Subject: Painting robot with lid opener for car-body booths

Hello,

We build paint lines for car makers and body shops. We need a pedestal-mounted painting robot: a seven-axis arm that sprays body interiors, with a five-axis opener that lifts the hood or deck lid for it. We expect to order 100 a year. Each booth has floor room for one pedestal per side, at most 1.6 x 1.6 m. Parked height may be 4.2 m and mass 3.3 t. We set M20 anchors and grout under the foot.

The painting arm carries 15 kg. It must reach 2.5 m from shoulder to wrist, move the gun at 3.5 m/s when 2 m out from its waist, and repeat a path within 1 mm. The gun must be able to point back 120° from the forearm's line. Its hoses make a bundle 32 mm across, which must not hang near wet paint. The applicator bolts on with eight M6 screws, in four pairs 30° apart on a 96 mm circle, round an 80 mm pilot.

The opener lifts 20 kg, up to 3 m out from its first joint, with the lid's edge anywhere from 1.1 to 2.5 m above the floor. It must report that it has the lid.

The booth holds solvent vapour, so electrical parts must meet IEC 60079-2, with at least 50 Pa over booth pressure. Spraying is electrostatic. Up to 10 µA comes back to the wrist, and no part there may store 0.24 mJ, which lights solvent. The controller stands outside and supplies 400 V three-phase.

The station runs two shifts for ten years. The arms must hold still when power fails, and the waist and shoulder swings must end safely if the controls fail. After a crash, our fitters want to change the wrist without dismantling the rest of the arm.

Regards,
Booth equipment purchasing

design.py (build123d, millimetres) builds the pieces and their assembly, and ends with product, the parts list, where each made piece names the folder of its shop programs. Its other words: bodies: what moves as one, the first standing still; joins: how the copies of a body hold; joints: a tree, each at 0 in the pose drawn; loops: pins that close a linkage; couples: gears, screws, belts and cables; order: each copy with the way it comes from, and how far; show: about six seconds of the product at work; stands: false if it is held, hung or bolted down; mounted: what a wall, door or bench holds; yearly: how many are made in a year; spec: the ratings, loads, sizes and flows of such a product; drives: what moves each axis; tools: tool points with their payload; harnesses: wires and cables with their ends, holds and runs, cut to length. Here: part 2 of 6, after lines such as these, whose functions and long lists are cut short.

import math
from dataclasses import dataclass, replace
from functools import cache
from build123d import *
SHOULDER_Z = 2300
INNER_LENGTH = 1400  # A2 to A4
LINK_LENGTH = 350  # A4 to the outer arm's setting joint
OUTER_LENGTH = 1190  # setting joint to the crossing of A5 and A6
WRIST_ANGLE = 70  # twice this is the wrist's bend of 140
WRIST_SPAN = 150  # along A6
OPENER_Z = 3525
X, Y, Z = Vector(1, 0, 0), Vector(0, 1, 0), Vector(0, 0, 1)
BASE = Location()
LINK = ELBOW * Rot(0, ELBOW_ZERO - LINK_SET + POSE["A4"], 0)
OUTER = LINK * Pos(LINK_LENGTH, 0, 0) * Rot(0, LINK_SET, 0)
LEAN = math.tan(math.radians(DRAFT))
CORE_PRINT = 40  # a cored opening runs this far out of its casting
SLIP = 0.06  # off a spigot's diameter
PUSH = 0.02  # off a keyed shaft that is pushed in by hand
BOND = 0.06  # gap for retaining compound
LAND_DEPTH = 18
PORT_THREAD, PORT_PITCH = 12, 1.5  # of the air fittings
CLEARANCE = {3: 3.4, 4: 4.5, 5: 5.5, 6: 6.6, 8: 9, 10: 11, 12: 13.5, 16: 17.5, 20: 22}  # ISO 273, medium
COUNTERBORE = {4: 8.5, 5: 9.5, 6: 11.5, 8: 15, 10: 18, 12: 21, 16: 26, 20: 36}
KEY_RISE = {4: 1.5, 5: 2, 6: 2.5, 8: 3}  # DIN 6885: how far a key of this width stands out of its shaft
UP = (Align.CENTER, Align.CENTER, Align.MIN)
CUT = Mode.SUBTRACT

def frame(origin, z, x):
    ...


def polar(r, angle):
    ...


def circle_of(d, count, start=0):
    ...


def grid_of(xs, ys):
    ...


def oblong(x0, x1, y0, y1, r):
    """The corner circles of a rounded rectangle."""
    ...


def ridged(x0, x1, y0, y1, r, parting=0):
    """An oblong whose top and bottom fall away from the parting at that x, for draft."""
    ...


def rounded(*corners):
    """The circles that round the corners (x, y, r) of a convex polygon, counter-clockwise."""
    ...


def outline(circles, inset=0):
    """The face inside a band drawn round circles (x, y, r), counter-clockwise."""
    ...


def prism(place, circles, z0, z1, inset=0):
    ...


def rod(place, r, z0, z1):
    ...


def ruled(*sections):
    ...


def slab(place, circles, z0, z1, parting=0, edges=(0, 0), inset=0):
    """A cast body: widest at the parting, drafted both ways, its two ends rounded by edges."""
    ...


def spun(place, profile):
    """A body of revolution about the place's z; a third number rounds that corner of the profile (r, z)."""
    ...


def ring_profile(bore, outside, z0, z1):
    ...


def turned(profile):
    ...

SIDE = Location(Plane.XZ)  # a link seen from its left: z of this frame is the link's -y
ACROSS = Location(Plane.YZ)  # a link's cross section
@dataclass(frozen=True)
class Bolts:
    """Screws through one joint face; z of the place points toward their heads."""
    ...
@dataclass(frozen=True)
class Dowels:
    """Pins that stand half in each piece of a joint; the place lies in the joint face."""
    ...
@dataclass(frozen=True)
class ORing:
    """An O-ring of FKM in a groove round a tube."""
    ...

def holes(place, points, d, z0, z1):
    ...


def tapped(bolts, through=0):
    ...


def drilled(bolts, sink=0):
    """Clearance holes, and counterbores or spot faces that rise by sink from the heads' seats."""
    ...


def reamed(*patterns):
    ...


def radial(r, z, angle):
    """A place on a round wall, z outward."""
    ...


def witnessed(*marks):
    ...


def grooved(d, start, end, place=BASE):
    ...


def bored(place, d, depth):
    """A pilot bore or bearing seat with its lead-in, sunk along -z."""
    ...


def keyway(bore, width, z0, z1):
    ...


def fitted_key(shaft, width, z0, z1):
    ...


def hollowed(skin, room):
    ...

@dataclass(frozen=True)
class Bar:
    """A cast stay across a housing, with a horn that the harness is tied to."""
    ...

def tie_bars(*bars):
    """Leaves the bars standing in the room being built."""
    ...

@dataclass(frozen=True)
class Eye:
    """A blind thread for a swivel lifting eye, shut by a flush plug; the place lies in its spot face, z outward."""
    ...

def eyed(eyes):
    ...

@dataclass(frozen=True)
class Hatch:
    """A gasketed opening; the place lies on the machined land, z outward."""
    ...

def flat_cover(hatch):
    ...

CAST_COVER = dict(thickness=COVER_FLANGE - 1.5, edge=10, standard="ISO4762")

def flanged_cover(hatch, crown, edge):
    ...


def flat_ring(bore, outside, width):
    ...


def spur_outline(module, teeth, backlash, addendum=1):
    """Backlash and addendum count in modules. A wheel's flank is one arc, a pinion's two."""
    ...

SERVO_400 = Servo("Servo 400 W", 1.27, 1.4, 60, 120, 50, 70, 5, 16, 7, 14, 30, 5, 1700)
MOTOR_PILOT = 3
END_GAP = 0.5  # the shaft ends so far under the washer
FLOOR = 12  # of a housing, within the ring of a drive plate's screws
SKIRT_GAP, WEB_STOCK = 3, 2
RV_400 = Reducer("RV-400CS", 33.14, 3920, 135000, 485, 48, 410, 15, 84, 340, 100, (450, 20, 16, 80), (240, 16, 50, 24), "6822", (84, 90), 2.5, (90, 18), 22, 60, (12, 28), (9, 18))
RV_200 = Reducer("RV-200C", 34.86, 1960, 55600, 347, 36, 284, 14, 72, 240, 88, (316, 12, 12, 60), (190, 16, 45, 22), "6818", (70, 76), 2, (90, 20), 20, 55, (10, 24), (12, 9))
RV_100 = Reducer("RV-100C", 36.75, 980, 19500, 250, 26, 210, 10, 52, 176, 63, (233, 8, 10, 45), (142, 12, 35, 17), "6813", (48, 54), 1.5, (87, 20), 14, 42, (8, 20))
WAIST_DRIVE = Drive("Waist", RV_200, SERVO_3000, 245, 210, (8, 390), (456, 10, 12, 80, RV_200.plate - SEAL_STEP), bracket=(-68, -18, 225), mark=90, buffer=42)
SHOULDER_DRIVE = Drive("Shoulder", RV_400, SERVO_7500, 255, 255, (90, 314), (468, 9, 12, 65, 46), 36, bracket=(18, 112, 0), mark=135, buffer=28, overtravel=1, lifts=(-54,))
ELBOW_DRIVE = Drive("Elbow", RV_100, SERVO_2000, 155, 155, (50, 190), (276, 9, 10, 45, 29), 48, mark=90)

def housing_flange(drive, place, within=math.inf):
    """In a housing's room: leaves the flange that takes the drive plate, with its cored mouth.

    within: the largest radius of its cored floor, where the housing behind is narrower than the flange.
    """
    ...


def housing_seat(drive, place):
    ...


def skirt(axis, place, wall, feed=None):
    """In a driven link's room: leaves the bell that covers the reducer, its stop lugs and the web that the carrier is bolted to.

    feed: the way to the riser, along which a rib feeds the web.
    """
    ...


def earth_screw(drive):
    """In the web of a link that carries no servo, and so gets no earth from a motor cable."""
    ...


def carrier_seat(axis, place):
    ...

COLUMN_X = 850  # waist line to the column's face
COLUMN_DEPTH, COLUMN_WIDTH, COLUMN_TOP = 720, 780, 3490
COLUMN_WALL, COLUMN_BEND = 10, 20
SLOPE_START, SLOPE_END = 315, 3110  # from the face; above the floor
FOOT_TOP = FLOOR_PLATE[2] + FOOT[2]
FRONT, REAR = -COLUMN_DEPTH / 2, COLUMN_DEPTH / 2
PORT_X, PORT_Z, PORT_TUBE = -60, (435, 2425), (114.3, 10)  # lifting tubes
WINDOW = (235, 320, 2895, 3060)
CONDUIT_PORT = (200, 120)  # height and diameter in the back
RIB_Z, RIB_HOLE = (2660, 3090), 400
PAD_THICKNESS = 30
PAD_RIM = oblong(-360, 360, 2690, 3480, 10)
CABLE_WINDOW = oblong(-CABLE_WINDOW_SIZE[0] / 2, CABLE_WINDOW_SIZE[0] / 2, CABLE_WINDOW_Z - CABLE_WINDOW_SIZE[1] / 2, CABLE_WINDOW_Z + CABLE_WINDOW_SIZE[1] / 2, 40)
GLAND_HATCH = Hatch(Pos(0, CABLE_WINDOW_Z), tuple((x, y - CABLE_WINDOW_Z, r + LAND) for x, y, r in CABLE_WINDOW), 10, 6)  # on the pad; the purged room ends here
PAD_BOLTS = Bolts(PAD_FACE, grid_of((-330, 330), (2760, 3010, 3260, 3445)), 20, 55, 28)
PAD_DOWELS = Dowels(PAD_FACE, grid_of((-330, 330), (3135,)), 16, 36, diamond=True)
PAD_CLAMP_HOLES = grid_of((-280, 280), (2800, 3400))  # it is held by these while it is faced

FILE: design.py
def column_side():
    with BuildSketch() as side:
        Polygon((FRONT, FOOT_TOP), (REAR, FOOT_TOP), (REAR, SLOPE_END), (FRONT + SLOPE_START, COLUMN_TOP), (FRONT, COLUMN_TOP), align=None)
        with Locations(*((PORT_X, z) for z in PORT_Z)):
            Circle(PORT_TUBE[0] / 2 + 0.05, mode=CUT)
        add(outline(oblong(*WINDOW, 6)), mode=CUT)
    return side.sketch


def make_column_shell():
    """The face and both sides, bent from one plate."""
    half = COLUMN_WIDTH / 2
    with BuildPart() as shell:
        channel = oblong(FRONT, REAR + 100, -half, half, COLUMN_BEND + COLUMN_WALL)
        add(prism(BASE, channel, FOOT_TOP, COLUMN_TOP))
        add(prism(BASE, channel, FOOT_TOP, COLUMN_TOP, COLUMN_WALL), mode=CUT)
        extrude(SIDE * column_side(), half, both=True, mode=Mode.INTERSECT)
        add(prism(ACROSS, CABLE_WINDOW, FRONT, FRONT + COLUMN_WALL), mode=CUT)
    return shell.part


def back_line(inset):
    """The back plate's side view, inset from the column's outline: foot, two bends, front end."""
    slope = math.atan2(COLUMN_TOP - SLOPE_END, COLUMN_DEPTH - SLOPE_START)
    return ((REAR - inset, FOOT_TOP), (REAR - inset, SLOPE_END - inset * math.tan(math.pi / 4 - slope / 2)),
            (FRONT + SLOPE_START - inset * math.tan(slope / 2), COLUMN_TOP - inset), (FRONT + COLUMN_WALL, COLUMN_TOP - inset))


def column_inside(rear):
    half = COLUMN_WIDTH / 2 - COLUMN_WALL
    return rounded((rear, -half, 2), (rear, half, 2), (FRONT + COLUMN_WALL, half, COLUMN_BEND + 1), (FRONT + COLUMN_WALL, -half, COLUMN_BEND + 1))


def make_column_back():
    """Back, slope and roof, bent from one strip and welded between the sides."""
    with BuildPart() as back:
        outer, inner = back_line(0), back_line(COLUMN_WALL)
        with BuildSketch(Plane.XZ) as side:
            Polygon(*outer, *inner[::-1], align=None)
            for line, radius in ((outer, COLUMN_BEND + COLUMN_WALL), (inner, COLUMN_BEND)):
                fillet([side.vertices().sort_by_distance((*corner, 0))[0] for corner in line[1:3]], radius)
        extrude(amount=COLUMN_WIDTH / 2, both=True)
        add(prism(BASE, column_inside(REAR + 10), 0, COLUMN_TOP + 10), mode=Mode.INTERSECT)
        holes(ACROSS, [(0, CONDUIT_PORT[0])], CONDUIT_PORT[1], REAR - COLUMN_WALL, REAR)
    return back.part


def make_column_rib():
    with BuildPart() as rib:
        extrude(outline(column_inside(REAR - COLUMN_WALL)), -COLUMN_WALL)
        Hole(RIB_HOLE / 2)
    return rib.part


def make_lifting_tube():
    with BuildPart() as tube:
        Cylinder(PORT_TUBE[0] / 2, COLUMN_WIDTH + 10)
        Hole(PORT_TUBE[0] / 2 - PORT_TUBE[1])
    return tube.part


def make_mounting_pad():
    with BuildPart() as pad:
        with BuildSketch():
            add(outline(PAD_RIM))
            add(outline(CABLE_WINDOW), mode=CUT)
        extrude(amount=-PAD_THICKNESS)
        holes(BASE, PAD_BOLTS.points, PAD_BOLTS.size, -PAD_THICKNESS, 0)
        holes(BASE, PAD_CLAMP_HOLES, CLEARANCE[6], -PAD_THICKNESS, 0)
        reamed(replace(PAD_DOWELS, place=BASE))
        GLAND_HATCH.tap()
    return pad.part


# ---------------------------------------------------------------- spacer box and base drum
DRUM_BACK = 330
BOX_BACK = COLUMN_X - PAD_THICKNESS
BOX_HALF, BOX_WALL, BOX_FLANGE = 304, 14, 30
BOX_SIDE = rounded((DRUM_BACK + 8, 2925, 8), (BOX_BACK - 8, 2750, 8), (BOX_BACK - 8, 3465, 8), (DRUM_BACK + 8, 3530, 8))
BOX_INSIDE = rounded((DRUM_BACK + 24, 2935, 20), (BOX_BACK - 24, 2772, 20), (BOX_BACK - 24, 3452, 20), (DRUM_BACK + 24, 3513, 20))
DRUM_FLANGE = (328, 2865, 3540)  # half width, bottom, top
BOX_REAR_FLANGE = (356, 2720, 3478)
BOX_HATCHES = tuple(Hatch(frame((540, side * (BOX_HALF + 2), 3150), Y * side, X * -side), oblong(-125, 125, -150, 150, 40), 6) for side in (-1, 1))
DRUM_BOLTS = Bolts(frame((DRUM_BACK, 0, 0), -X, -Y), grid_of((-305, 305), (2895, 3010, 3270, 3500)), 20, 55, 28)
DRUM_DOWELS = Dowels(DRUM_BOLTS.place, grid_of((-305, 305), (3140,)), 16, 36, diamond=True)
DRUM_R, DRUM_BOTTOM, DRUM_WALL = 272, 2865, 14
DRUM_TOP = OPENER_Z - RV_200.plate
DRUM_RECESS = (-207, 2950, 3285)  # the flat in front: x, bottom, top
A1_PLATE = frame((0, 0, DRUM_BOTTOM + SKIRT_GAP), -Z, Y - X)  # the two servos stand a quarter turn apart, so that each draws back past the other and leaves by a side hatch
O1_PLATE = frame((0, 0, OPENER_Z), Z, -Y - X)
DRUM_SIDES = tuple(Hatch(frame((108, side * (DRUM_R + 4), 3155), Y * side, X * -side), oblong(-135, 135, -190, 190, 30), 10) for side in (-1, 1))
LID_RECESS, LID_RECESS_DEPTH = oblong(-75, 0, -150, -65, 6), 2
DRUM_FRONT = Hatch(frame((DRUM_RECESS[0], 0, sum(DRUM_RECESS[1:]) / 2), -X, -Y), ridged(-150, 150, -150, 150, 30), 8)
PANEL = Hatch(frame((DRUM_BACK, 0, 3185), X, Y), ridged(-220, 220, -215, 215, 30), 8, 6)

BOX_EYES = tuple(Eye(Pos(x, y, top - 6)) for x, top in ((DRUM_BACK + 20, DRUM_FLANGE[2]), (BOX_BACK - 18, BOX_REAR_FLANGE[2])) for y in (-230, 230))
DRUM_EYES = (*(Eye(radial(DRUM_R - 2, 3400, angle), 16) for angle in (-115, 115)), *(Eye(Pos(DRUM_BACK - 17, y, DRUM_FLANGE[2] - 14), 16) for y in (-130, 130)))


def end_flange(x0, x1, half, z0, z1):
    """A bolting flange from its machined face x0 to its drafted back x1."""
    way = math.copysign(1, x1 - x0)
    with BuildPart() as flange:
        add(slab(SIDE, oblong(*sorted((x0 - 30 * way, x1 + LEAN * half * way)), z0, z1, 10), -half, half))
        split(bisect_by=Plane((x0, 0, 0), z_dir=X * way))
    return flange.part


SEAT_STRIP = 19  # the flange's back is milled flat to so far inside its screws


def seat_strip(bolts):
    """The side view of the cut that makes the seat of a flange's screw heads."""
    x, heights = (bolts.place * Pos(0, 0, bolts.grip)).position.X, [z for _, z in bolts.points]
    return oblong(x - 26, x, min(heights) - 55, max(heights) + 55, 12)


def flange_holes(bolts):
    drilled(bolts)
    inner = abs(bolts.points[0][0]) - SEAT_STRIP
    add([prism(SIDE, seat_strip(bolts), side * inner, side * (inner + 60)) for side in (-1, 1)], mode=CUT)


@cache
def spacer_box_skin():
    with BuildPart() as skin:
        add(slab(SIDE, BOX_SIDE, -BOX_HALF, BOX_HALF))
        add(end_flange(DRUM_BACK, DRUM_BACK + BOX_FLANGE + 8, *DRUM_FLANGE))
        add(end_flange(BOX_BACK, BOX_BACK - BOX_FLANGE, *BOX_REAR_FLANGE))
        add([hatch.boss(6) for hatch in BOX_HATCHES])
    return skin.part


@cache
def spacer_box_room():
    with BuildPart() as room:
        add(slab(SIDE, BOX_INSIDE, BOX_WALL - BOX_HALF, BOX_HALF - BOX_WALL, edges=(10, 10)))
        add([eye.boss() for eye in BOX_EYES], mode=CUT)
        add([hatch.opening() for hatch in BOX_HATCHES])
        add(prism(PANEL.place, PANEL.rim, -CORE_PRINT, 60, -15))
        add(prism(ACROSS, ridged(-240, 240, 2830, 3410, 40), BOX_BACK - 60, BOX_BACK + CORE_PRINT))
    return room.part


def make_spacer_box():
    with BuildPart() as box:
        hollowed(spacer_box_skin(), spacer_box_room())
        flange_holes(PAD_BOLTS)
        tapped(DRUM_BOLTS)
        reamed(PAD_DOWELS, DRUM_DOWELS)
        eyed(BOX_EYES)
        for hatch in BOX_HATCHES:
            hatch.tap()
    return box.part


def drum_recess(grown=0):
    x, z0, z1 = DRUM_RECESS
    circles = oblong(-DRUM_R - 60, x + 3, z0, z1, 8)
    return ruled(*(SIDE * Pos(0, 0, y) * outline(circles, -grown - LEAN * abs(y)) for y in (-DRUM_R, 0, DRUM_R)))


@cache
def base_drum_skin():
    with BuildPart() as skin:
        add(spun(BASE, ((0, DRUM_BOTTOM), (DRUM_R, DRUM_BOTTOM), (DRUM_R, DRUM_TOP - 45, 30), (WAIST_DRIVE.r + 5, DRUM_TOP), (0, DRUM_TOP))))
        add(slab(SIDE, oblong(30, DRUM_BACK - 10, DRUM_BOTTOM + 8, DRUM_TOP - 30, 25), 6 - DRUM_R, DRUM_R - 6, edges=(15, 15)))
        add(end_flange(DRUM_BACK, DRUM_BACK - BOX_FLANGE, DRUM_FLANGE[0], DRUM_FLANGE[1] + 4, DRUM_FLANGE[2] - 10))
        add(drum_recess(), mode=CUT)
        add(DRUM_FRONT.pad(12))
        add([hatch.boss(20) for hatch in DRUM_SIDES])
    return skin.part


@cache
def base_drum_room():
    seat, r = DRUM_BOTTOM + SKIRT_GAP + RV_200.plate, DRUM_R - DRUM_WALL
    with BuildPart() as room:
        add(spun(BASE, ((0, seat + WAIST_DRIVE.flange), (r, seat + WAIST_DRIVE.flange, 10), (r, DRUM_TOP - WAIST_DRIVE.flange, 30), (0, DRUM_TOP - WAIST_DRIVE.flange))))
        add(prism(SIDE, oblong(60, DRUM_BACK - 22, DRUM_BOTTOM + 26, DRUM_TOP - 48, 15), 6 - r, r - 6))
        add(rod(BASE, DRUM_R, DRUM_BOTTOM, seat + WAIST_DRIVE.flange), mode=CUT)
        add([drum_recess(DRUM_WALL), *(eye.boss() for eye in DRUM_EYES)], mode=CUT)
        for place in (A1_PLATE, O1_PLATE):
            housing_flange(WAIST_DRIVE, place)
        add(rod(BASE, r - 2, DRUM_BOTTOM - CORE_PRINT, seat - 3))  # the lower plate sits inside the rim
        add([hatch.opening(40) for hatch in (*DRUM_SIDES, DRUM_FRONT, PANEL)])
    return room.part


def make_base_drum():
    with BuildPart() as drum:
        hollowed(base_drum_skin(), base_drum_room())
        add(rod(A1_PLATE * WAIST_DRIVE.back, WAIST_DRIVE.r + 3, 0, 5), mode=CUT)
        for place in (A1_PLATE, O1_PLATE):
            housing_seat(WAIST_DRIVE, place)
        flange_holes(DRUM_BOLTS)
        reamed(DRUM_DOWELS)
        eyed(DRUM_EYES)
        for hatch in (*DRUM_SIDES, DRUM_FRONT, PANEL):
            hatch.tap()
    return drum.part


def make_drum_side_lid():
    hatch = DRUM_SIDES[0]
    with BuildPart() as lid:
        add(flat_cover(hatch))
        add(prism(BASE, LID_RECESS, hatch.thickness - LID_RECESS_DEPTH, hatch.thickness), mode=CUT)
    return lid.part


# ---------------------------------------------------------------- turret
TURRET_WALL = 14
TURRET_BOTTOM, TURRET_TOP = 310, DRUM_BOTTOM - SHOULDER_Z
SHOULDER_Y = 110  # front of the shoulder's drive plate
LEG_Y = 335
A1_OUT = frame((0, 0, TURRET_TOP + SKIRT_GAP), -Z, X)
A2_OUT = frame((0, SHOULDER_Y, 0), Y, Z)
LEG_HALF = 190
LEG_FRONT_VIEW = rounded((135, 0, 40), (LEG_Y - 8, 0, 50), (LEG_Y - 8, 380, 120), (135, 590, 50))
TURRET_BAR = Bar((0, 268, 225), X, 400, Z * -45)
TURRET_FLOOR = Hatch(frame((0, 0, TURRET_BOTTOM - 3), -Z, Y), ((0, 0, 132),), 6, land=21, edge=10, sponge=6)  # the leg keeps cutters off this land, so its gasket is twice as thick
TURRET_SIDE = Hatch(frame((0, LEG_Y, 0), Y, -X), ((0, 0, 162), (100, 180, 45), (0, 183, 45), (-100, 180, 45)), 10)
TURRET_FLAT = oblong(-40, 40, -42, 42, 11)
TURRET_SCREWS = Bolts(radial(WAIST_DRIVE.seal - 2, TURRET_TOP - 85, 0), grid_of((-22, 22), (-16, 16)), 8, 12, 0)  # for a hose bracket
TURRET_EYES = (*(Eye(frame((side * (LEG_HALF - 1), 245, 300), X * side, Z)) for side in (-1, 1)), Eye(radial(WAIST_DRIVE.seal - 1.5, 370, -90)))


@cache
def turret_skin():
    r, hub = WAIST_DRIVE.seal, SHOULDER_DRIVE.seal
    with BuildPart() as skin:
        add(spun(BASE, ((0, TURRET_BOTTOM - 2), (r, TURRET_BOTTOM + 4, 8), (r, TURRET_TOP), (0, TURRET_TOP))))
        depth = LEG_Y - SHOULDER_Y
        add(spun(A2_OUT, ((0, SKIRT_GAP), (hub, SKIRT_GAP), (hub, 110, 60), (LEG_HALF + 5, depth - 26, 30), (0, depth - 14))))
        add(slab(ACROSS, LEG_FRONT_VIEW, -LEG_HALF, LEG_HALF, edges=(32, 32)))
        add([TURRET_SIDE.pad(40), TURRET_FLOOR.pad(10)])
    return skin.part


@cache
def turret_room():
    r, hub = WAIST_DRIVE.seal - TURRET_WALL, SHOULDER_DRIVE.seal - TURRET_WALL
    with BuildPart() as room:
        add(spun(BASE, ((0, TURRET_BOTTOM + 16), (r, TURRET_BOTTOM + 16, 8), (r, TURRET_TOP - 75, 8), (0, TURRET_TOP - 75))))
        depth = LEG_Y - SHOULDER_Y
        add(spun(A2_OUT, ((0, 80), (hub, 80, 8), (hub, 106, 20), (LEG_HALF - 2, depth - 40, 20), (0, depth - 30))))
        add(slab(ACROSS, LEG_FRONT_VIEW, TURRET_WALL - LEG_HALF, LEG_HALF - TURRET_WALL, edges=(18, 18), inset=TURRET_WALL))
        skirt("A1", A1_OUT, TURRET_WALL, feed=X)
        skirt("A2", A2_OUT, TURRET_WALL, feed=X)
        add([TURRET_SIDE.opening(45), TURRET_FLOOR.opening(24), TURRET_FLOOR.rebate(), prism(TURRET_FLOOR.place, TURRET_FLOOR.rim, 0, CORE_PRINT, -1)])
        add([eye.boss() for eye in TURRET_EYES], mode=CUT)
        tie_bars(TURRET_BAR)
    return room.part


def make_turret():
    with BuildPart() as turret:
        hollowed(turret_skin(), turret_room())
        carrier_seat("A1", A1_OUT)
        carrier_seat("A2", A2_OUT)
        tapped(earth_screw(SHOULDER_DRIVE).on(A2_OUT))
        add(prism(TURRET_SCREWS.place, TURRET_FLAT, 0, 5), mode=CUT)
        tapped(TURRET_SCREWS)
        eyed(TURRET_EYES)
        TURRET_FLOOR.tap()
        TURRET_SIDE.tap()
    return turret.part


# ---------------------------------------------------------------- cranked inner arm
ARM_WALL, ARM_HALF = 10, 112
HUB_LEFT, HUB_RIGHT = -62, SHOULDER_Y - RV_400.plate
HUB_SIDE = rounded((258, -140, 70), (258, 258, 180), (-258, 258, 250), (-258, -258, 250), (120, -258, 70))
NECK_TO_ELBOW = 278  # front of the roll drive's plate to A4
A2_PLATE = frame((0, SHOULDER_Y, 0), Y, X + Z)
A3_PLATE = frame((INNER_LENGTH - NECK_TO_ELBOW, 0, 0), X, -Z)
ARM_END = INNER_LENGTH - NECK_TO_ELBOW - RV_100.plate
ROLL_FLOOR = ARM_HALF - ARM_WALL - 2  # radius of the end flange's cored floor: the beam's walls run whole into the flange
CRANK = 27  # the beam against the A3 line
ARM_ROWS = (((40, -235), (225, -25), -56, 44, 22), ((140, -300), (300, -85), -56, 44, 22), ((290, -394), (380, -145), -ARM_HALF, ARM_HALF, 45),
            ((420, -476), (445, -184), -ARM_HALF, ARM_HALF, 45), ((ARM_END - 20, -145), (ARM_END - 20, 130), -ARM_HALF, ARM_HALF, 45))  # belly and back (x, z), y0, y1, bevel
ARM_SIDE = Hatch(Pos(760, ARM_HALF + 5, -162) * Rot(0, -CRANK, 0) * frame((0, 0, 0), Y, X), ((232, -38, 35), (252, 38, 35), (-245, 38, 35), (-245, -38, 35)), 12,
                 land=20, edge=10)  # the roll servo comes out through it
KNEE_HATCH = Hatch(Pos(353, 0, -438) * Rot(0, 32, 0) * frame((0, 0, 0), -Z, Y), ridged(-60, 60, -62, 62, 30), 4, land=22)
ARM_BARS = Bar((440, -21, -300), Z, 400, X * -25), Bar((660, -21, -152), Z, 440, Vector(25, 0, 15))
ARM_FLANK = Pos(760, -ARM_HALF, -162) * Rot(0, -CRANK, 0) * SIDE  # the side that takes the hose clamps and colour valves
FLANK_SLOTS = tuple(((x0, -50, 15), (x1, -50, 15)) for x0, x1 in ((-185, -40), (10, 155)))
SLOT_DEPTH = 3
FLANK_FRAME, FRAME_HEIGHT = oblong(-212, 182, -73, -27, 6), 4  # round the slots
ARM_EYES = (Eye(Pos(30, 0, 257)), *(Eye(Pos(900, side * 89, 19) * Rot(0, -CRANK, 0) * Rot(-46 * side, 0, 0)) for side in (-1, 1)))
FLANK_PLUGS = Bolts(ARM_FLANK, grid_of((-240, -130, 20, 65, 110, 215, 240), (5, 55)), 6, 10, 0, "ISO7380")
MOTOR_HATCH = Hatch(Pos(0, HUB_LEFT, 0) * SIDE, HUB_SIDE, 12, **CAST_COVER)
MOTOR_CROWN = (Pos(0, 0, 200), rounded((215, -115, 50), (215, 215, 140), (-200, 215, 190), (-200, -205, 190), (105, -205, 50))), 40


def arm_section(row, inset=0):
    """A ten-sided section between belly and back, ridged at the parting."""
    belly, back, y0, y1, bevel = row
    belly, back = (Vector(x, 0, z) for x, z in (belly, back))
    high = (back - belly).length
    left, right = (1.3 * LEAN * (abs(y) - bevel) for y in (y0, y1))
    corners = ((y1 - bevel, right), (y1, 1.2 * bevel), (y1, high - 1.2 * bevel), (y1 - bevel, high - right), (0, high),
               (y0 + bevel, high - left), (y0, high - 1.2 * bevel), (y0, 1.2 * bevel), (y0 + bevel, left), (0, 0))
    return frame(belly, Y.cross(back - belly), Y) * outline(rounded(*((y, z, 24) for y, z in corners)), inset)

@cache
def inner_arm_skin():
    with BuildPart() as skin:
        add(slab(SIDE, HUB_SIDE, -HUB_RIGHT, -HUB_LEFT, inset=LEAN * HUB_LEFT))
        add(ruled(*(arm_section(row) for row in ARM_ROWS)))
        add(spun(A3_PLATE * ELBOW_DRIVE.back, ((0, -34), (ELBOW_DRIVE.r, -30, 6), (ELBOW_DRIVE.r, 0), (0, 0))))
        add([ARM_SIDE.boss(16), KNEE_HATCH.pad(10), slab(ARM_FLANK, FLANK_FRAME, -SLOT_DEPTH, FRAME_HEIGHT, -SLOT_DEPTH, (0, 2))])
    return skin.part


@cache
def inner_arm_room():
    with BuildPart() as room:
        add(prism(SIDE, HUB_SIDE, 2 * ARM_WALL - HUB_RIGHT, -HUB_LEFT - LAND_DEPTH, ARM_WALL + 2))
        add(ruled(*(arm_section(row, ARM_WALL) for row in ARM_ROWS)))
        add([ARM_SIDE.lip(), KNEE_HATCH.lip()], mode=CUT)
        housing_flange(SHOULDER_DRIVE, A2_PLATE)
        back, flange = A2_PLATE * SHOULDER_DRIVE.back, SHOULDER_DRIVE.flange
        add(rod(back, SHOULDER_DRIVE.r - ARM_WALL, -flange - 1, -FLOOR - 2))  # only bosses stay under the screws
        holes(back, SHOULDER_DRIVE.bolts.points, 3 * SHOULDER_DRIVE.bolts.size, -flange, 0)
        housing_flange(ELBOW_DRIVE, A3_PLATE, ROLL_FLOOR)
        add([hatch.opening() for hatch in (MOTOR_HATCH, ARM_SIDE, KNEE_HATCH)])
        add([eye.boss() for eye in ARM_EYES], mode=CUT)
        tie_bars(*ARM_BARS)
    return room.part


def make_inner_arm():
    with BuildPart() as arm:
        hollowed(inner_arm_skin(), inner_arm_room())
        housing_seat(SHOULDER_DRIVE, A2_PLATE)
        housing_seat(ELBOW_DRIVE, A3_PLATE)
        for hatch in (MOTOR_HATCH, ARM_SIDE, KNEE_HATCH):
            hatch.tap()
        add([prism(ARM_FLANK, slot, -SLOT_DEPTH, FRAME_HEIGHT) for slot in FLANK_SLOTS], mode=CUT)
        tapped(FLANK_PLUGS)
        eyed(ARM_EYES)
    return arm.part


def make_motor_cover():
    return flanged_cover(MOTOR_HATCH, *MOTOR_CROWN)


# ---------------------------------------------------------------- elbow housing
ELBOW_WALL = 9
ELBOW_LEFT, ELBOW_RIGHT = -108, 92
ELBOW_SIDE = ((0, 0, 166), (-100, 88, 90), (-115, -85, 75))
A3_OUT = frame((-NECK_TO_ELBOW, 0, 0), X, -Y)
A4_PLATE = frame((0, ELBOW_LEFT - RV_100.plate, 0), -Y, X)
ELBOW_HATCH = Hatch(frame((0, ELBOW_RIGHT, 0), Y, X), ((0, 0, 158),), 8, land=22, **CAST_COVER)
ELBOW_BAR = Bar((-125, 17.7, 0), Z, 400, X * 25)
ELBOW_CROWN = (Pos(0, 0, 75), ((0, 0, 128),)), 40


def elbow_neck(inset):
    r = ELBOW_DRIVE.seal - inset
    start = SKIRT_GAP if not inset else 60
    return spun(A3_OUT, ((0, start), (r, start), (r, 112 - inset, 30 - inset), (0, 118 - inset)))


@cache
def elbow_housing_skin():
    with BuildPart() as skin:
        add(slab(SIDE, ELBOW_SIDE, 4 - ELBOW_RIGHT, -ELBOW_LEFT - 4, edges=(30, 30)))
        add(elbow_neck(0))
        add(slab(SIDE, ((0, 0, ELBOW_DRIVE.r + 5),), -ELBOW_RIGHT, -ELBOW_LEFT))
    return skin.part


@cache
def elbow_housing_room():
    with BuildPart() as room:
        add(slab(SIDE, ELBOW_SIDE, 4 + ELBOW_WALL - ELBOW_RIGHT, -ELBOW_LEFT - 4 - ELBOW_WALL, edges=(21, 21), inset=ELBOW_WALL))
        add([elbow_neck(ELBOW_WALL), prism(A3_OUT, oblong(-70, 82, -126, 126, 48), 80, 118)])
        add(ELBOW_HATCH.lip(), mode=CUT)
        skirt("A3", A3_OUT, ELBOW_WALL)
        housing_flange(ELBOW_DRIVE, A4_PLATE)
        add(ELBOW_HATCH.opening(30))
        tie_bars(ELBOW_BAR)
    return room.part


def make_elbow_housing():
    with BuildPart() as housing:
        hollowed(elbow_housing_skin(), elbow_housing_room())
        carrier_seat("A3", A3_OUT)
        housing_seat(ELBOW_DRIVE, A4_PLATE)
        ELBOW_HATCH.tap()
    return housing.part


def make_elbow_cap():
    return flanged_cover(ELBOW_HATCH, *ELBOW_CROWN)


# ---------------------------------------------------------------- ribbed offset link
LINK_WALL = 8
LINK_SIDE = ((0, 0, 126), (LINK_LENGTH, 0, 114))
ROOT_HALF = 130
LINK_INNER, LINK_OUTER = -ELBOW_LEFT + RV_100.plate + SKIRT_GAP, 330  # to the left of the arm's plane
LINK_PARTING = LINK_INNER + 20
LINK_RIB_TOP, LINK_RIB = 205, 7
LINK_RIBS = ((165, 60), (165, -60), (235, 60), (235, -60))  # where each crosses the centre line, and its angle
ROOT_PILOT, ROOT_REGISTER, ROOT_WAY, ROOT_CIRCLE = 104, 6, 84, 135
ROOT_BOLTS = Bolts(Pos(0, -ROOT_HALF, 0) * SIDE, circle_of(ROOT_CIRCLE, 12, 15), 10, 50, 33)
ROOT_DOWELS = Dowels(ROOT_BOLTS.place, circle_of(ROOT_CIRCLE, 2), 8, 20, diamond=True)  # reamed for the ordered setting
LINK_HATCH = Hatch(Pos(0, -LINK_OUTER, 0) * SIDE, tuple((x, y, r - 2) for x, y, r in LINK_SIDE), 10, **CAST_COVER)
LINK_BAR = Bar((160, -290, 0), Z, 260, X * -25)
LINK_CROWN = (Pos(0, 0, 30), tuple((x, y, r - 32) for x, y, r in LINK_SIDE)), 12


@cache
def offset_link_skin():
    with BuildPart() as skin:
        add(slab(SIDE, LINK_SIDE, LINK_INNER + 4, LINK_OUTER, LINK_PARTING, (6, 0)))
        r = ELBOW_DRIVE.seal
        add(spun(A4_PLATE, ((0, SKIRT_GAP), (r, SKIRT_GAP), (r + 0.5, SKIRT_GAP + 20), (LINK_SIDE[0][2] - 6, 85), (0, 85))))
        add(slab(SIDE, ((LINK_LENGTH, 0, 86),), ROOT_HALF, LINK_PARTING - 4, LINK_PARTING))
    return skin.part


@cache
def offset_link_room():
    with BuildPart() as room:
        add(slab(SIDE, LINK_SIDE, LINK_INNER + 4 + LINK_WALL, LINK_OUTER - LAND_DEPTH, LINK_PARTING, inset=LINK_WALL))
        for x, angle in LINK_RIBS:
            add(prism(SIDE * Pos(x, 0) * Rot(0, 0, angle), oblong(-150, 150, -LINK_RIB / 2, LINK_RIB / 2, 1), LINK_INNER, LINK_RIB_TOP), mode=CUT)
        skirt("A4", A4_PLATE, LINK_WALL)
        add(spun(SIDE * Pos(LINK_LENGTH, 0), ((0, ROOT_HALF - CORE_PRINT), (ROOT_WAY / 2, ROOT_HALF - CORE_PRINT), (ROOT_WAY / 2 + 2, LINK_PARTING), (0, LINK_PARTING))))
        add(LINK_HATCH.opening())
        tie_bars(LINK_BAR)
    return room.part


def make_offset_link():
    with BuildPart() as link:
        hollowed(offset_link_skin(), offset_link_room())
        carrier_seat("A4", A4_PLATE)
        bored(frame((LINK_LENGTH, -ROOT_HALF, 0), Y, X), ROOT_PILOT, ROOT_REGISTER)
        drilled(ROOT_BOLTS.on(Pos(LINK_LENGTH, 0, 0)), sink=6)
        reamed(ROOT_DOWELS.on(LINK.inverse() * OUTER))
        LINK_HATCH.tap()
    return link.part


def make_link_cover():
    return flanged_cover(LINK_HATCH, *LINK_CROWN)


PILOT_RING = ring_profile(ROOT_WAY - 4, ROOT_PILOT - SLIP, -ROOT_REGISTER, ROOT_REGISTER - 0.2)  # centres the outer arm on the link


def make_pilot_ring():
    with BuildPart() as ring:
        add(turned(PILOT_RING))
    return ring.part


# ---------------------------------------------------------------- outer arm
ROOT_WALL = 8
ROOT_TOP, ROOT_END, ROOT_BACK, ROOT_FRONT = -130, 125, -148, 130
ROOT_FRONT_VIEW = rounded((ROOT_END + 60, 4 - ROOT_HALF, 30), (ROOT_END + 60, ROOT_HALF + 4, 30), (ROOT_TOP, ROOT_HALF + 4, 95), (ROOT_TOP, 4 - ROOT_HALF, 30))
ROOT_SLOTS = tuple(((x, -86, 14), (x, y, 14)) for x, y in ((-50, -54), (60, 41)))  # in the front face
ROOT_SLOT_DEPTH = 10
ROOT_HATCH = Hatch(frame((ROOT_TOP - 3, -33, 0), -X, Z), ridged(-84, 100, -66, 66, 30), 6, land=20, **CAST_COVER)
ROOT_CROWN = (Pos(0, 0, 95), ridged(-58, 74, -40, 40, 14)), 10
MOTOR_PLATE = 16
MOTOR_PLATE_RIM = oblong(-ROOT_HALF + 1, ROOT_HALF + 10, ROOT_BACK - 2, ROOT_FRONT + 6, 22)
MOTOR_PLATE_FACE = Pos(ROOT_END, 0, 0) * ACROSS
PLATE_BOLTS = Bolts(BASE, grid_of((-106, 114), (-130, 112)), 10, 35, MOTOR_PLATE)
PLATE_DOWELS = Dowels(BASE, ((-117, 60), (126, -60)), 6, 16, diamond=True)
ARM_TOP = ROOT_END + MOTOR_PLATE
WRIST_TOP = 188  # the wrist's mounting face above the crossing of A5 and A6
ARM_FOOT = OUTER_LENGTH - WRIST_TOP
WRIST_MODULE, WRIST_TEETH = 1.5, (84, 18)
SHAFT_CIRCLE = WRIST_MODULE * sum(WRIST_TEETH) / 2
SHAFT_ANGLES = {"A5": -54, "A6": 0, "A7": 54}
SHAFT_POINTS = tuple(polar(SHAFT_CIRCLE, angle) for angle in SHAFT_ANGLES.values())
SHAFT_WAY, SHAFT_WAY_DEPTH = 45, 150  # drilled from the wrist's end
ARM_BOLTS = Bolts(frame((0, 0, MOTOR_PLATE), -Z, X), (*grid_of((-45, 50), (-105, 123)), *grid_of((-98, 108), (-42, 48))), 8, 35, MOTOR_PLATE)
ARM_DOWELS = Dowels(ARM_BOLTS.place, ((0, 105), (0, -90)), 8, 24)
SWELL = 1.5  # at each end of the nylon arm one locator is round; the other is a slot that points at it, longer by so much each way
WRIST_SCREW_POINTS = tuple(polar(83, side * angle) for side in (-1, 1) for angle in (27, 95, 150))
INSERT = (8, 16, 18)  # steel, screwed in flush, so that each screw clamps metal on metal: thread inside, thread outside, length
WRIST_PILOT = (80, 30)  # on the wrist plate; it enters the arm before the splines meet: diameter, height
WRIST_DOWEL = Dowels(frame((0, 0, WRIST_TOP), -Z, X), ((-74, 0),), 8, 24)
BLEED_POINT, BLEED_WAY = polar(55, 27), 17  # the resistors that discharge the wrist lie between two shafts
OUTER_ROWS = ((ARM_TOP - 30, -120, 128, -142, 124, 75), (ARM_TOP + 18, -120, 128, -142, 124, 75), (350, -12, 128, -132, 120, 42),
              (860, 2, 116, -104, 104, 42), (ARM_FOOT - 28, -104, 108, -104, 104, 102), (ARM_FOOT + 30, -104, 100, -104, 104, 100))  # x, y0, y1, z0, z1, corner
OUTER_WALL, END_STOCK = 14.5, 2  # cast hollow in a turning mould, which gives an even wall where a cored casting has bosses
OUTER_CROWN = 0.1  # the flanks fall away from the middle
OUTER_BLEND = 22  # half the length over which a crease is rounded


def outer_arm_row(x):
    """The sizes of the outer arm's section at x, with the creases between the rows blended."""
    sizes = list(OUTER_ROWS[0][1:])
    slopes = [[0] * 5] + [[(v - u) / (b[0] - a[0]) for u, v in zip(a[1:], b[1:])] for a, b in zip(OUTER_ROWS, OUTER_ROWS[1:])]
    for row, before, after in zip(OUTER_ROWS, slopes, slopes[1:]):
        past = x - row[0]
        run = max(past, 0) if abs(past) > OUTER_BLEND else (past + OUTER_BLEND) ** 2 / (4 * OUTER_BLEND)
        sizes = [size + (b - a) * run for size, a, b in zip(sizes, before, after)]
    return sizes


def outer_arm_points(x):
    """Points round the section."""
    circles, points = oblong(*outer_arm_row(x)), []
    for k, (y, z, r) in enumerate(circles):
        spots = [(y, z, 90 * (k - 1) + 22.5 * step) for step in range(5)]
        spots += [(y + (circles[(k + 1) % 4][0] - y) * part, z + (circles[(k + 1) % 4][1] - z) * part, 90 * k) for part in (0.25, 0.5, 0.75)]
        points += [Vector(x, u, v) + Vector(0, *polar(r, angle)) for u, v, angle in spots]
    middle, half = (circles[0][0] + circles[2][0]) / 2, circles[1][1] + circles[1][2]
    crown = OUTER_CROWN * circles[1][1] / half
    return [point - Y * (point.Y - middle) * crown * (point.Z / half) ** 2 for point in points]


@cache
def outer_arm_skin(inset=0):
    """It runs a little past both end faces; with an inset, the inside of a wall so thick."""
    stations, count = 60, 48
    paths = [Edge.make_spline(outer_arm_points(ARM_TOP - 10 + (ARM_FOOT - ARM_TOP + 20) * k / stations), periodic=True) for k in range(stations + 1)]
    rings = [[path.position_at(step / count) for step in range(count)] for path in paths]
    sections = []
    for k, ring in enumerate(rings):
        along = [after - before for before, after in zip(rings[k - 1], rings[k + 1])] if 0 < k < stations else [X] * count
        points = [point + way.cross(ring[(step + 1) % count] - ring[step - 1]).normalized() * inset for step, (point, way) in enumerate(zip(ring, along))]
        sections.append(Wire([Edge.make_spline(points, periodic=True, parameters=list(range(count + 1)))]))
    return Solid.make_loft(sections)


def outer_arm_body(inset=0):
    """The casting with the stock on its ends or, with an inset, the room inside it."""
    with BuildPart() as body:
        add(outer_arm_skin(inset))
        split(bisect_by=Plane.YZ.offset(ARM_TOP - END_STOCK + inset))
        split(bisect_by=Plane.YZ.offset(ARM_FOOT + END_STOCK - inset), keep=Keep.BOTTOM)
        if inset:
            fillet(body.faces().filter_by(Plane.YZ).edges(), 2)
    return body.part


OUTER_HATCH = Hatch(Pos(610, -3, -3) * Rot(0, 0, 1.6) * SIDE, rounded((228, -62, 24), (228, 62, 24), (-232, 80, 24), (-232, -80, 24)), 12, 4, 9, 20, thread=12)
GASKET_ISLAND = OUTER_HATCH.land + 1  # from the lid's rim to the inside of its gasket's groove
HAND_HOLES, HAND_HOLE = grid_of((-150, 130), (0,)), 75  # under the lid; the wall between them keeps the section closed
WRIST_AXIS = frame((OUTER_LENGTH, 0, 0), -X, Y)  # z runs from the wrist's first crossing up the outer arm
ROOT_MOUTH, FOOT_MOUTH = MOTOR_PLATE_FACE * ARM_BOLTS.place, WRIST_AXIS * WRIST_DOWEL.place
HOSE_WAY, HOSE_WAY_DEPTH = Pos(ARM_FOOT - WRIST_PILOT[1], 0, 0) * Rot(0, 0, 22) * ACROSS, 150  # the applicator's hoses lie along the scooped side and enter the wrist here, clear of the shafts
HOSE_GUIDE = (43, 50)  # lines that way, and keeps spray and hoses from the shafts: bore, outside
CLAMP_HOLES = (Bolts(Pos(0, 0, 124), ((172, 28),), 6, 8, 0), Bolts(Pos(0, 0, 104), grid_of((925, 950), (2, 22)), 6, 8, 0))  # for hose clamps


def insert_seats(bolts):
    return replace(bolts, size=INSERT[1], length=INSERT[2], grip=0)


def dowel_slot(pins, toward):
    """The circles of the slot for the last of the pins."""
    at = Vector(pins.points[-1])
    way = (at - Vector(toward)).normalized() * SWELL
    return tuple((end.X, end.Y, pins.d / 2) for end in (at - way, at + way))


ARM_PIN = replace(ARM_DOWELS, points=ARM_DOWELS.points[:1]).on(MOTOR_PLATE_FACE)
ARM_SLOTS = (ARM_DOWELS.on(MOTOR_PLATE_FACE), dowel_slot(ARM_DOWELS, ARM_PIN.points[0])), (WRIST_DOWEL.on(WRIST_AXIS), dowel_slot(WRIST_DOWEL, (0, 0)))
BLEED_LINE = MOTOR_PLATE_FACE * Pos(*BLEED_POINT, MOTOR_PLATE)  # z runs from the motor plate to the wrist


def make_outer_arm():
    with BuildPart() as arm:
        hollowed(outer_arm_body(), outer_arm_body(OUTER_WALL))
        split(bisect_by=Plane.YZ.offset(ARM_TOP))
        split(bisect_by=Plane.YZ.offset(ARM_FOOT), keep=Keep.BOTTOM)
        holes(OUTER_HATCH.place, HAND_HOLES, HAND_HOLE, -OUTER_WALL - 4, 0)
        holes(ROOT_MOUTH, SHAFT_POINTS, SHAFT_WAY, -OUTER_WALL, 0)
        holes(FOOT_MOUTH, SHAFT_POINTS, SHAFT_WAY, -SHAFT_WAY_DEPTH, 0)
        add(rod(BLEED_LINE, BLEED_WAY / 2, 0, ARM_FOOT - ARM_TOP), mode=CUT)
        bored(FOOT_MOUTH, WRIST_PILOT[0], WRIST_PILOT[1] + END_GAP)
        holes(HOSE_WAY, [(0, 0)], HOSE_GUIDE[1], -HOSE_WAY_DEPTH, 0)
        tapped(insert_seats(ARM_BOLTS).on(MOTOR_PLATE_FACE))
        tapped(insert_seats(WRIST_BOLTS).on(WRIST_AXIS))
        reamed(ARM_PIN)
        add([prism(pins.place, slot, -pins.depth, 0) for pins, slot in ARM_SLOTS], mode=CUT)
        add(prism(OUTER_HATCH.place, OUTER_HATCH.rim, 0, 8, -0.5), mode=CUT)
        add(OUTER_HATCH.rebate() - prism(OUTER_HATCH.place, OUTER_HATCH.rim, -OUTER_WALL, 0, GASKET_ISLAND), mode=CUT)
        tapped(OUTER_HATCH.bolts.on(OUTER_HATCH.place), OUTER_WALL + 2)
        for bolts in CLAMP_HOLES:
            holes(bolts.place, bolts.points, bolts.size, -bolts.depth, 2)
    return arm.part


def make_hose_guide():
    bore, outside = HOSE_GUIDE
    with BuildPart() as guide:
        add(spun(HOSE_WAY, ring_profile(bore, outside - 2 * BOND, -HOSE_WAY_DEPTH, 20)))
        add(outer_arm_skin(), mode=Mode.INTERSECT)
        split(bisect_by=Plane.YZ.offset(ARM_FOOT - WRIST_PILOT[1]), keep=Keep.BOTTOM)
    return guide.part


@cache
def root_housing_skin():
    with BuildPart() as skin:
        add(slab(BASE, ROOT_FRONT_VIEW, ROOT_BACK, ROOT_FRONT, edges=(20, 20)))
        split(bisect_by=Plane((ROOT_TOP, 0, ROOT_BACK + 65), z_dir=X + Z))  # clears the elbow housing
        split(bisect_by=Plane((-20, ROOT_HALF - 35, ROOT_FRONT), z_dir=(0.5, -0.6, -0.65)))
        split(bisect_by=Plane.YZ.offset(ROOT_END), keep=Keep.BOTTOM)
        add(rod(ROOT_BOLTS.place, 88, -12, 0))
        add(ROOT_HATCH.pad(10))
    return skin.part


@cache
def root_housing_room():
    with BuildPart() as room:
        add(slab(BASE, ROOT_FRONT_VIEW, ROOT_BACK + ROOT_WALL, ROOT_FRONT - ROOT_WALL - 1, edges=(12, 12), inset=ROOT_WALL))
        split(bisect_by=Plane((ROOT_TOP, 0, ROOT_BACK + 65), z_dir=X + Z).offset(ROOT_WALL))
        split(bisect_by=Plane((-20, ROOT_HALF - 35, ROOT_FRONT), z_dir=(0.5, -0.6, -0.65)).offset(ROOT_WALL))
        split(bisect_by=Plane.YZ.offset(ROOT_END - 28), keep=Keep.BOTTOM)
        add([rod(ROOT_BOLTS.place, 82, -18, 0), ROOT_HATCH.lip()], mode=CUT)
        add([prism(BASE, slot, ROOT_FRONT - ROOT_SLOT_DEPTH - 5, ROOT_FRONT, -5) for slot in ROOT_SLOTS], mode=CUT)
        add(rod(ROOT_BOLTS.place, ROOT_WAY / 2, -22, CORE_PRINT))
        add(prism(MOTOR_PLATE_FACE * Rot(0, 0, 90), ridged(-132, 114, -118, 108, 45), -32, CORE_PRINT))
        add(ROOT_HATCH.opening())
    return room.part


def make_root_housing():
    with BuildPart() as root:
        hollowed(root_housing_skin(), root_housing_room())
        bored(ROOT_BOLTS.place, ROOT_PILOT, ROOT_REGISTER)
        tapped(ROOT_BOLTS)
        tapped(PLATE_BOLTS.on(MOTOR_PLATE_FACE))
        reamed(ROOT_DOWELS, PLATE_DOWELS.on(MOTOR_PLATE_FACE))
        ROOT_HATCH.tap()
        add([prism(BASE, slot, ROOT_FRONT - ROOT_SLOT_DEPTH, ROOT_FRONT) for slot in ROOT_SLOTS], mode=CUT)
    return root.part


def make_root_lid():
    return flanged_cover(ROOT_HATCH, *ROOT_CROWN)


GEARBOX_RATIO, GEARBOX_LENGTH, GEARBOX_PILOT, GEARBOX_SHAFT = 20, 72, 40, (14, 40)  # frame 60
GEARBOX_BOLTS = Bolts(BASE, circle_of(52, 4, 45), 5, 20, 10)
PAINTER_JET, JET_DEPTH = frame((-45, 0, 0), -Z, X), 10  # a blind port holds the tee that blows purge air between the wrist servos

BLEEDERS, BLEEDER, BLEEDER_STUD = 3, (16, 275), (6, 8)  # count; diameter, length; thread, its length
BLEED_PIN = (16, 5, 4)  # body, pin, how far the pin stands out as fitted


def make_bleed_resistor():
    (d, length), (size, stud) = BLEEDER, BLEEDER_STUD
    with BuildPart() as resistor:
        add(turned(((0, -stud), (size / 2, -stud), (size / 2, 0), (d / 2, 0), (d / 2, length), (0, length))))
        holes(BASE, [(0, 0)], size, length - stud - 2, length)
    return resistor.part


def make_bleed_pin():
    (d, pin, out), (size, stud), length = BLEED_PIN, BLEEDER_STUD, ARM_FOOT - ARM_TOP - BLEEDERS * BLEEDER[1]
    with BuildPart() as contact:
        add(turned(((0, -stud), (size / 2, -stud), (size / 2, 0), (d / 2, 0), (d / 2, length - out - 6), (pin / 2 + 1, length - out), (pin / 2, length - out), (pin / 2, length), (0, length))))
    return contact.part


def make_motor_plate():
    with BuildPart() as plate:
        extrude(outline(MOTOR_PLATE_RIM), MOTOR_PLATE)
        drilled(PLATE_BOLTS)
        drilled(ARM_BOLTS)
        reamed(PLATE_DOWELS, ARM_DOWELS)
        holes(PAINTER_JET, [(0, 0)], PORT_THREAD, -JET_DEPTH, 0)
        holes(Pos(0, 0, MOTOR_PLATE), [BLEED_POINT], BLEEDER_STUD[0], -BLEEDER_STUD[1] - 2, 0)
        for point in SHAFT_POINTS:
            bored(frame((*point, 0), -Z, X), GEARBOX_PILOT, MOTOR_PLATE)
            drilled(GEARBOX_BOLTS.on(Pos(*point)), sink=MOTOR_PLATE)
    return plate.part


def make_gearbox_case():
    with BuildPart() as case:
        add(rod(BASE, 30, -GEARBOX_LENGTH, 0))
        add(prism(BASE, oblong(-30, 30, -30, 30, 4), -GEARBOX_LENGTH, 20 - GEARBOX_LENGTH))
        Cylinder((GEARBOX_PILOT - 0.02) / 2, 3, align=UP)
        add(rod(BASE, 20.05, 3 - GEARBOX_LENGTH, -15), mode=CUT)
        add(rod(BASE, 8.55, -15, 3), mode=CUT)
        add(rod(BASE, SERVO_400.pilot / 2, -GEARBOX_LENGTH, MOTOR_PILOT - GEARBOX_LENGTH), mode=CUT)
        tapped(GEARBOX_BOLTS)
        tapped(SERVO_400.bolts.on(Pos(0, 0, -GEARBOX_LENGTH)))
    return case.part


def make_gearbox_output():
    d, length = GEARBOX_SHAFT
    with BuildPart() as output:
        add(turned(((0, -36), (20, -36), (20, -15.05), (8.5, -15.05), (8.5, 16), ((d - PUSH) / 2, 16), ((d - PUSH) / 2, length), (0, length))))
        fitted_key(d, 5, 20, length - 2)
    return output.part


def make_gearbox_input():
    with BuildPart() as hub:
        end = SERVO_400.shaft_length - GEARBOX_LENGTH
        add(rod(BASE, 16, end - 18, -36.5))
        add(rod(BASE, SERVO_400.shaft / 2, end - 18, end + 1), mode=CUT)
        keyway(SERVO_400.shaft, SERVO_400.key, end - 18, end + 1)
    return hub.part


SHAFT_TUBE = (42, 28)  # insulating drive shaft: outside, bore
SPLINE = (1, 17)  # module and teeth of the involute splines at which the wrist parts from the shafts; they slide as the nylon arm swells or warms
SPLINE_PLAY, SPLINE_BORE, SPLINE_LEAD = 0.02, 15.4, 3
SPLINE_MOUTH, PLUG_HEAD = WRIST_TOP + 12, 30
SHAFT_FOOT = SPLINE_MOUTH + PLUG_HEAD
SHAFT_LENGTH = OUTER_LENGTH - SHAFT_FOOT - ROOT_END - GEARBOX_SHAFT[1] - 2
SHAFT_PIN = (5, 24)  # diameter, distance from each end
PLUG_R, PLUG_LENGTH = (SHAFT_TUBE[1] - 2 * BOND) / 2, 36
PLUG_SHANK = ((16, 0), (PLUG_R, 0), (PLUG_R, PLUG_LENGTH), (10, PLUG_LENGTH), (10, 0))
COUPLING = ((7, -22), (16, -22), *PLUG_SHANK, (7, 0))
COUPLING_SCREWS = tuple(Bolts(radial(GEARBOX_SHAFT[0] / 2 + rise + 8, -10, angle), ((0, 0),), 5, 8, 0, "ISO4026") for rise, angle in ((KEY_RISE[5], 0), (0, 90)))  # on the key and on the shaft
SHAFT_PLUG = ((SPLINE_BORE / 2 + SPLINE_LEAD, -PLUG_HEAD), (16, -PLUG_HEAD), *PLUG_SHANK, (SPLINE_BORE / 2, 0), (SPLINE_BORE / 2, SPLINE_LEAD - PLUG_HEAD))


def cross_hole(z):
    add(rod(frame((0, 0, z), Y, X), SHAFT_PIN[0] / 2, -SHAFT_TUBE[0], SHAFT_TUBE[0]), mode=CUT)


def make_drive_shaft():
    with BuildPart() as shaft:
        add(spun(BASE, ring_profile(*SHAFT_TUBE[::-1], 0, SHAFT_LENGTH)))
        for z in (SHAFT_PIN[1], SHAFT_LENGTH - SHAFT_PIN[1]):
            cross_hole(z)
    return shaft.part


def make_shaft_coupling():
    with BuildPart() as coupling:
        add(turned(COUPLING))
        keyway(GEARBOX_SHAFT[0], 5, COUPLING[0][1], 0)
        for screw in COUPLING_SCREWS:
            holes(screw.place, screw.points, screw.size, -screw.length - 1, 2)
        cross_hole(SHAFT_PIN[1])
    return coupling.part


def spline_broach():
    return spur_outline(*SPLINE, 0, addendum=1.25)


def make_shaft_plug():
    with BuildPart() as plug:
        add(turned(SHAFT_PLUG))
        extrude(spline_broach(), PLUG_HEAD, -Z, mode=CUT)
        cross_hole(SHAFT_PIN[1])
    return plug.part


# ---------------------------------------------------------------- hollow wrist
# Its turned pieces have z = 0 where two wrist axes cross
KNUCKLE_R, KNUCKLE_BORE, MOUTH, MOUTH_SEAT, MOUTH_DEPTH = 66, 108, 56, 114, 14
MOUTH_IN = frame((0, 0, 0), -X, -Z)  # x of each mouth points to the inside of the bend
MOUTH_OUT = Rot(0, WRIST_ANGLE, 0) * frame((0, 0, 0), X, -Z)
MOUTH_BOLTS = tuple(Bolts(radial(MOUTH_SEAT / 2, MOUTH - MOUTH_DEPTH / 2, angle), ((0, 0),), 5, 10, 4) for angle in (60, 180, 300))
MOUTH_DOWELS = tuple(Dowels(radial(KNUCKLE_R - 7.5, MOUTH - MOUTH_DEPTH / 2, angle), ((0, 0),), 5, 14, pull=3)
                     for angle in (35, 155, 205, 325))  # they carry torque and tilt without play, and are drawn by their threads to open the wrist
KNUCKLE_MARKS = tuple(mouth * radial(KNUCKLE_R, MOUTH - MOUTH_DEPTH / 2, 90) for mouth in (MOUTH_IN, MOUTH_OUT))
KNUCKLE_PLUG = Bolts(MOUTH_IN * radial(KNUCKLE_R - 0.5, 22, 180), ((0, 0),), 10, 10, 0, "ISO4026")  # for the bevels' grease
FAR_END = frame((0, 0, WRIST_SPAN), -Z, X)  # the second crossing, seen from the first
BEVEL_MODULE, BEVEL_TEETH, BEVEL_BACKLASH = 3, (32, 24), 0.01  # outer and inner pairs, stub teeth
WRIST_BACKLASH = 0.03  # of the module, off each spur wheel
SHIM, SHIM_PLAY = 1.8, 0.2  # behind each bevel; ground to suit at assembly, which sets its pair's backlash
SHIMS = {55: 61, 75: 82, 85: 92}  # journal: outside
BEVEL_CONE = math.radians(90 - WRIST_ANGLE / 2)
BEVEL_ADDENDUM, BEVEL_DEDENDUM = 0.8 * BEVEL_MODULE, BEVEL_MODULE
WRIST_KEY = (4, 10)  # DIN 6885 A 4x4x10
SPIGOT_R = (MOUTH_SEAT - SLIP) / 2
SPIGOT_END = MOUTH - MOUTH_DEPTH + 0.5
TOOL_FACE, TOOL_THREAD = 100, 11


def bevel_point(teeth, height):
    """(r, z) of a point at the teeth's large end, so high above the pitch cone."""
    r = BEVEL_MODULE * teeth / 2
    return r + height * math.cos(BEVEL_CONE), r / math.tan(BEVEL_CONE) - height * math.sin(BEVEL_CONE)


def bevel_head(teeth, inner, back):
    """The profile of the tip cone from radius inner outward, and on to the head's back."""
    r, z = bevel_point(teeth, BEVEL_ADDENDUM)
    return (inner, z * inner / r), (r, z), (r, back)


def bevel_flank(teeth, height, side):
    """A point on the flank of the gap that lies on x: a spherical involute of 20 degrees."""
    base = math.asin(math.sin(BEVEL_CONE) * math.cos(math.radians(20)))

    def unrolled(cone):
        return math.acos(math.cos(cone) / math.cos(base)) / math.sin(base) - math.acos(math.tan(base) / math.tan(cone))

    r, z = bevel_point(teeth, height)
    half = (math.pi / 2 + BEVEL_BACKLASH / BEVEL_MODULE) / teeth + unrolled(math.atan2(r, z)) - unrolled(BEVEL_CONE)
    return Vector(*polar(r, side * math.degrees(half)), z)


def bevel_teeth(teeth):
    sections = []
    for size in (0.6, 1.15):
        left, right = ([bevel_flank(teeth, BEVEL_DEDENDUM * k / 3, side) * size for k in range(-3, 4)] for side in (-1, 1))
        sections.append(Wire([Edge.make_spline(left), Edge.make_line(left[-1], right[-1]), Edge.make_spline(right[::-1]), Edge.make_line(right[0], left[0])]))
    gap = Solid.make_loft(sections, ruled=True)
    add([Rot(0, 0, 360 * k / teeth) * gap for k in range(teeth)], mode=CUT)


def make_bevel_shim(journal):
    return flat_ring(journal + SHIM_PLAY, SHIMS[journal], SHIM)


def key_place(d, z):
    """The floor of a key's pocket in a tube of that diameter."""
    return frame((d / 2 + KEY_RISE[WRIST_KEY[0]] - WRIST_KEY[0], 0, z), X, Z)


def key_body(place, high):
    width, length = WRIST_KEY
    return prism(place, tuple((side * (length - width) / 2, 0, width / 2) for side in (-1, 1)), 0, high)


def make_key():
    with BuildPart() as key:
        add(key_body(BASE, WRIST_KEY[0]))
    return key.part


def spigot_threads(place=BASE):
    for bolts in MOUTH_BOLTS:
        holes(place * bolts.place, bolts.points, bolts.size, -7.5, 1)
    reamed(*(pins.on(place) for pins in MOUTH_DOWELS))


def knuckle_body(r, length):
    """Two legs that meet in a mitre, its outer corner rounded about the crossing."""
    with BuildPart() as body:
        with BuildSketch(Plane.YZ):
            Circle(r)
            split(bisect_by=Plane.XZ, keep=Keep.BOTTOM)
        revolve(axis=Axis.Y, revolution_arc=WRIST_ANGLE)
        mitre = Plane((0, 0, 0), z_dir=Plane(MOUTH_OUT).z_dir + X)
        add([rod(MOUTH_IN, r, 0, length).split(mitre, Keep.BOTTOM), rod(MOUTH_OUT, r, 0, length).split(mitre, Keep.TOP)])
    return body.part

def knuckle_skin():
    return knuckle_body(KNUCKLE_R, MOUTH)


def knuckle_room():
    return knuckle_body(KNUCKLE_BORE / 2, MOUTH + CORE_PRINT)


def make_knuckle():
    with BuildPart() as knuckle:
        hollowed(knuckle_skin(), knuckle_room())
        for mouth in (MOUTH_IN, MOUTH_OUT):
            bored(mouth * Pos(0, 0, MOUTH), MOUTH_SEAT, MOUTH_DEPTH)
            for bolts in MOUTH_BOLTS:
                holes(mouth * bolts.place, bolts.points, CLEARANCE[bolts.size], -1, bolts.grip)
                holes(mouth * bolts.place, bolts.points, COUNTERBORE[bolts.size], bolts.grip, 10)
            reamed(*(pins.on(mouth) for pins in MOUTH_DOWELS))
        holes(KNUCKLE_PLUG.place, KNUCKLE_PLUG.points, KNUCKLE_PLUG.size, -14, 1)
        witnessed(*KNUCKLE_MARKS)
    return knuckle.part


HOSE_BORE, TUBE_BORE, LINER_R = 38, 48, 23.6  # liners part the hoses from the gears and their grease, from the arm to the tool flange
LINER_RING = ORing(43, 3)
LINER_BEND, LINER_LEG, LINER_RING_Z = 35, 74, 66


def make_knuckle_liner():
    """Its two legs lie in the bores of the inner bevels, which hold it in place and turn on its O-rings."""
    start = LINER_BEND * math.tan(math.radians(WRIST_ANGLE / 2))
    leg = ((HOSE_BORE / 2, start), (LINER_R, start), (LINER_R, LINER_LEG - 1), (LINER_R - 1, LINER_LEG), (HOSE_BORE / 2 + 1.5, LINER_LEG), (HOSE_BORE / 2, LINER_LEG - 4))
    with BuildPart() as liner:
        with BuildSketch(Plane(MOUTH_IN).offset(start)):
            Circle(LINER_R)
            Circle(HOSE_BORE / 2, mode=CUT)
        revolve(axis=Axis((-start, 0, -LINER_BEND), Y), revolution_arc=WRIST_ANGLE)
        for mouth in (MOUTH_IN, MOUTH_OUT):
            add(spun(mouth, leg))
            grooved(*LINER_RING.groove(LINER_RING_Z), mouth)
    return liner.part


WRIST_R = 104
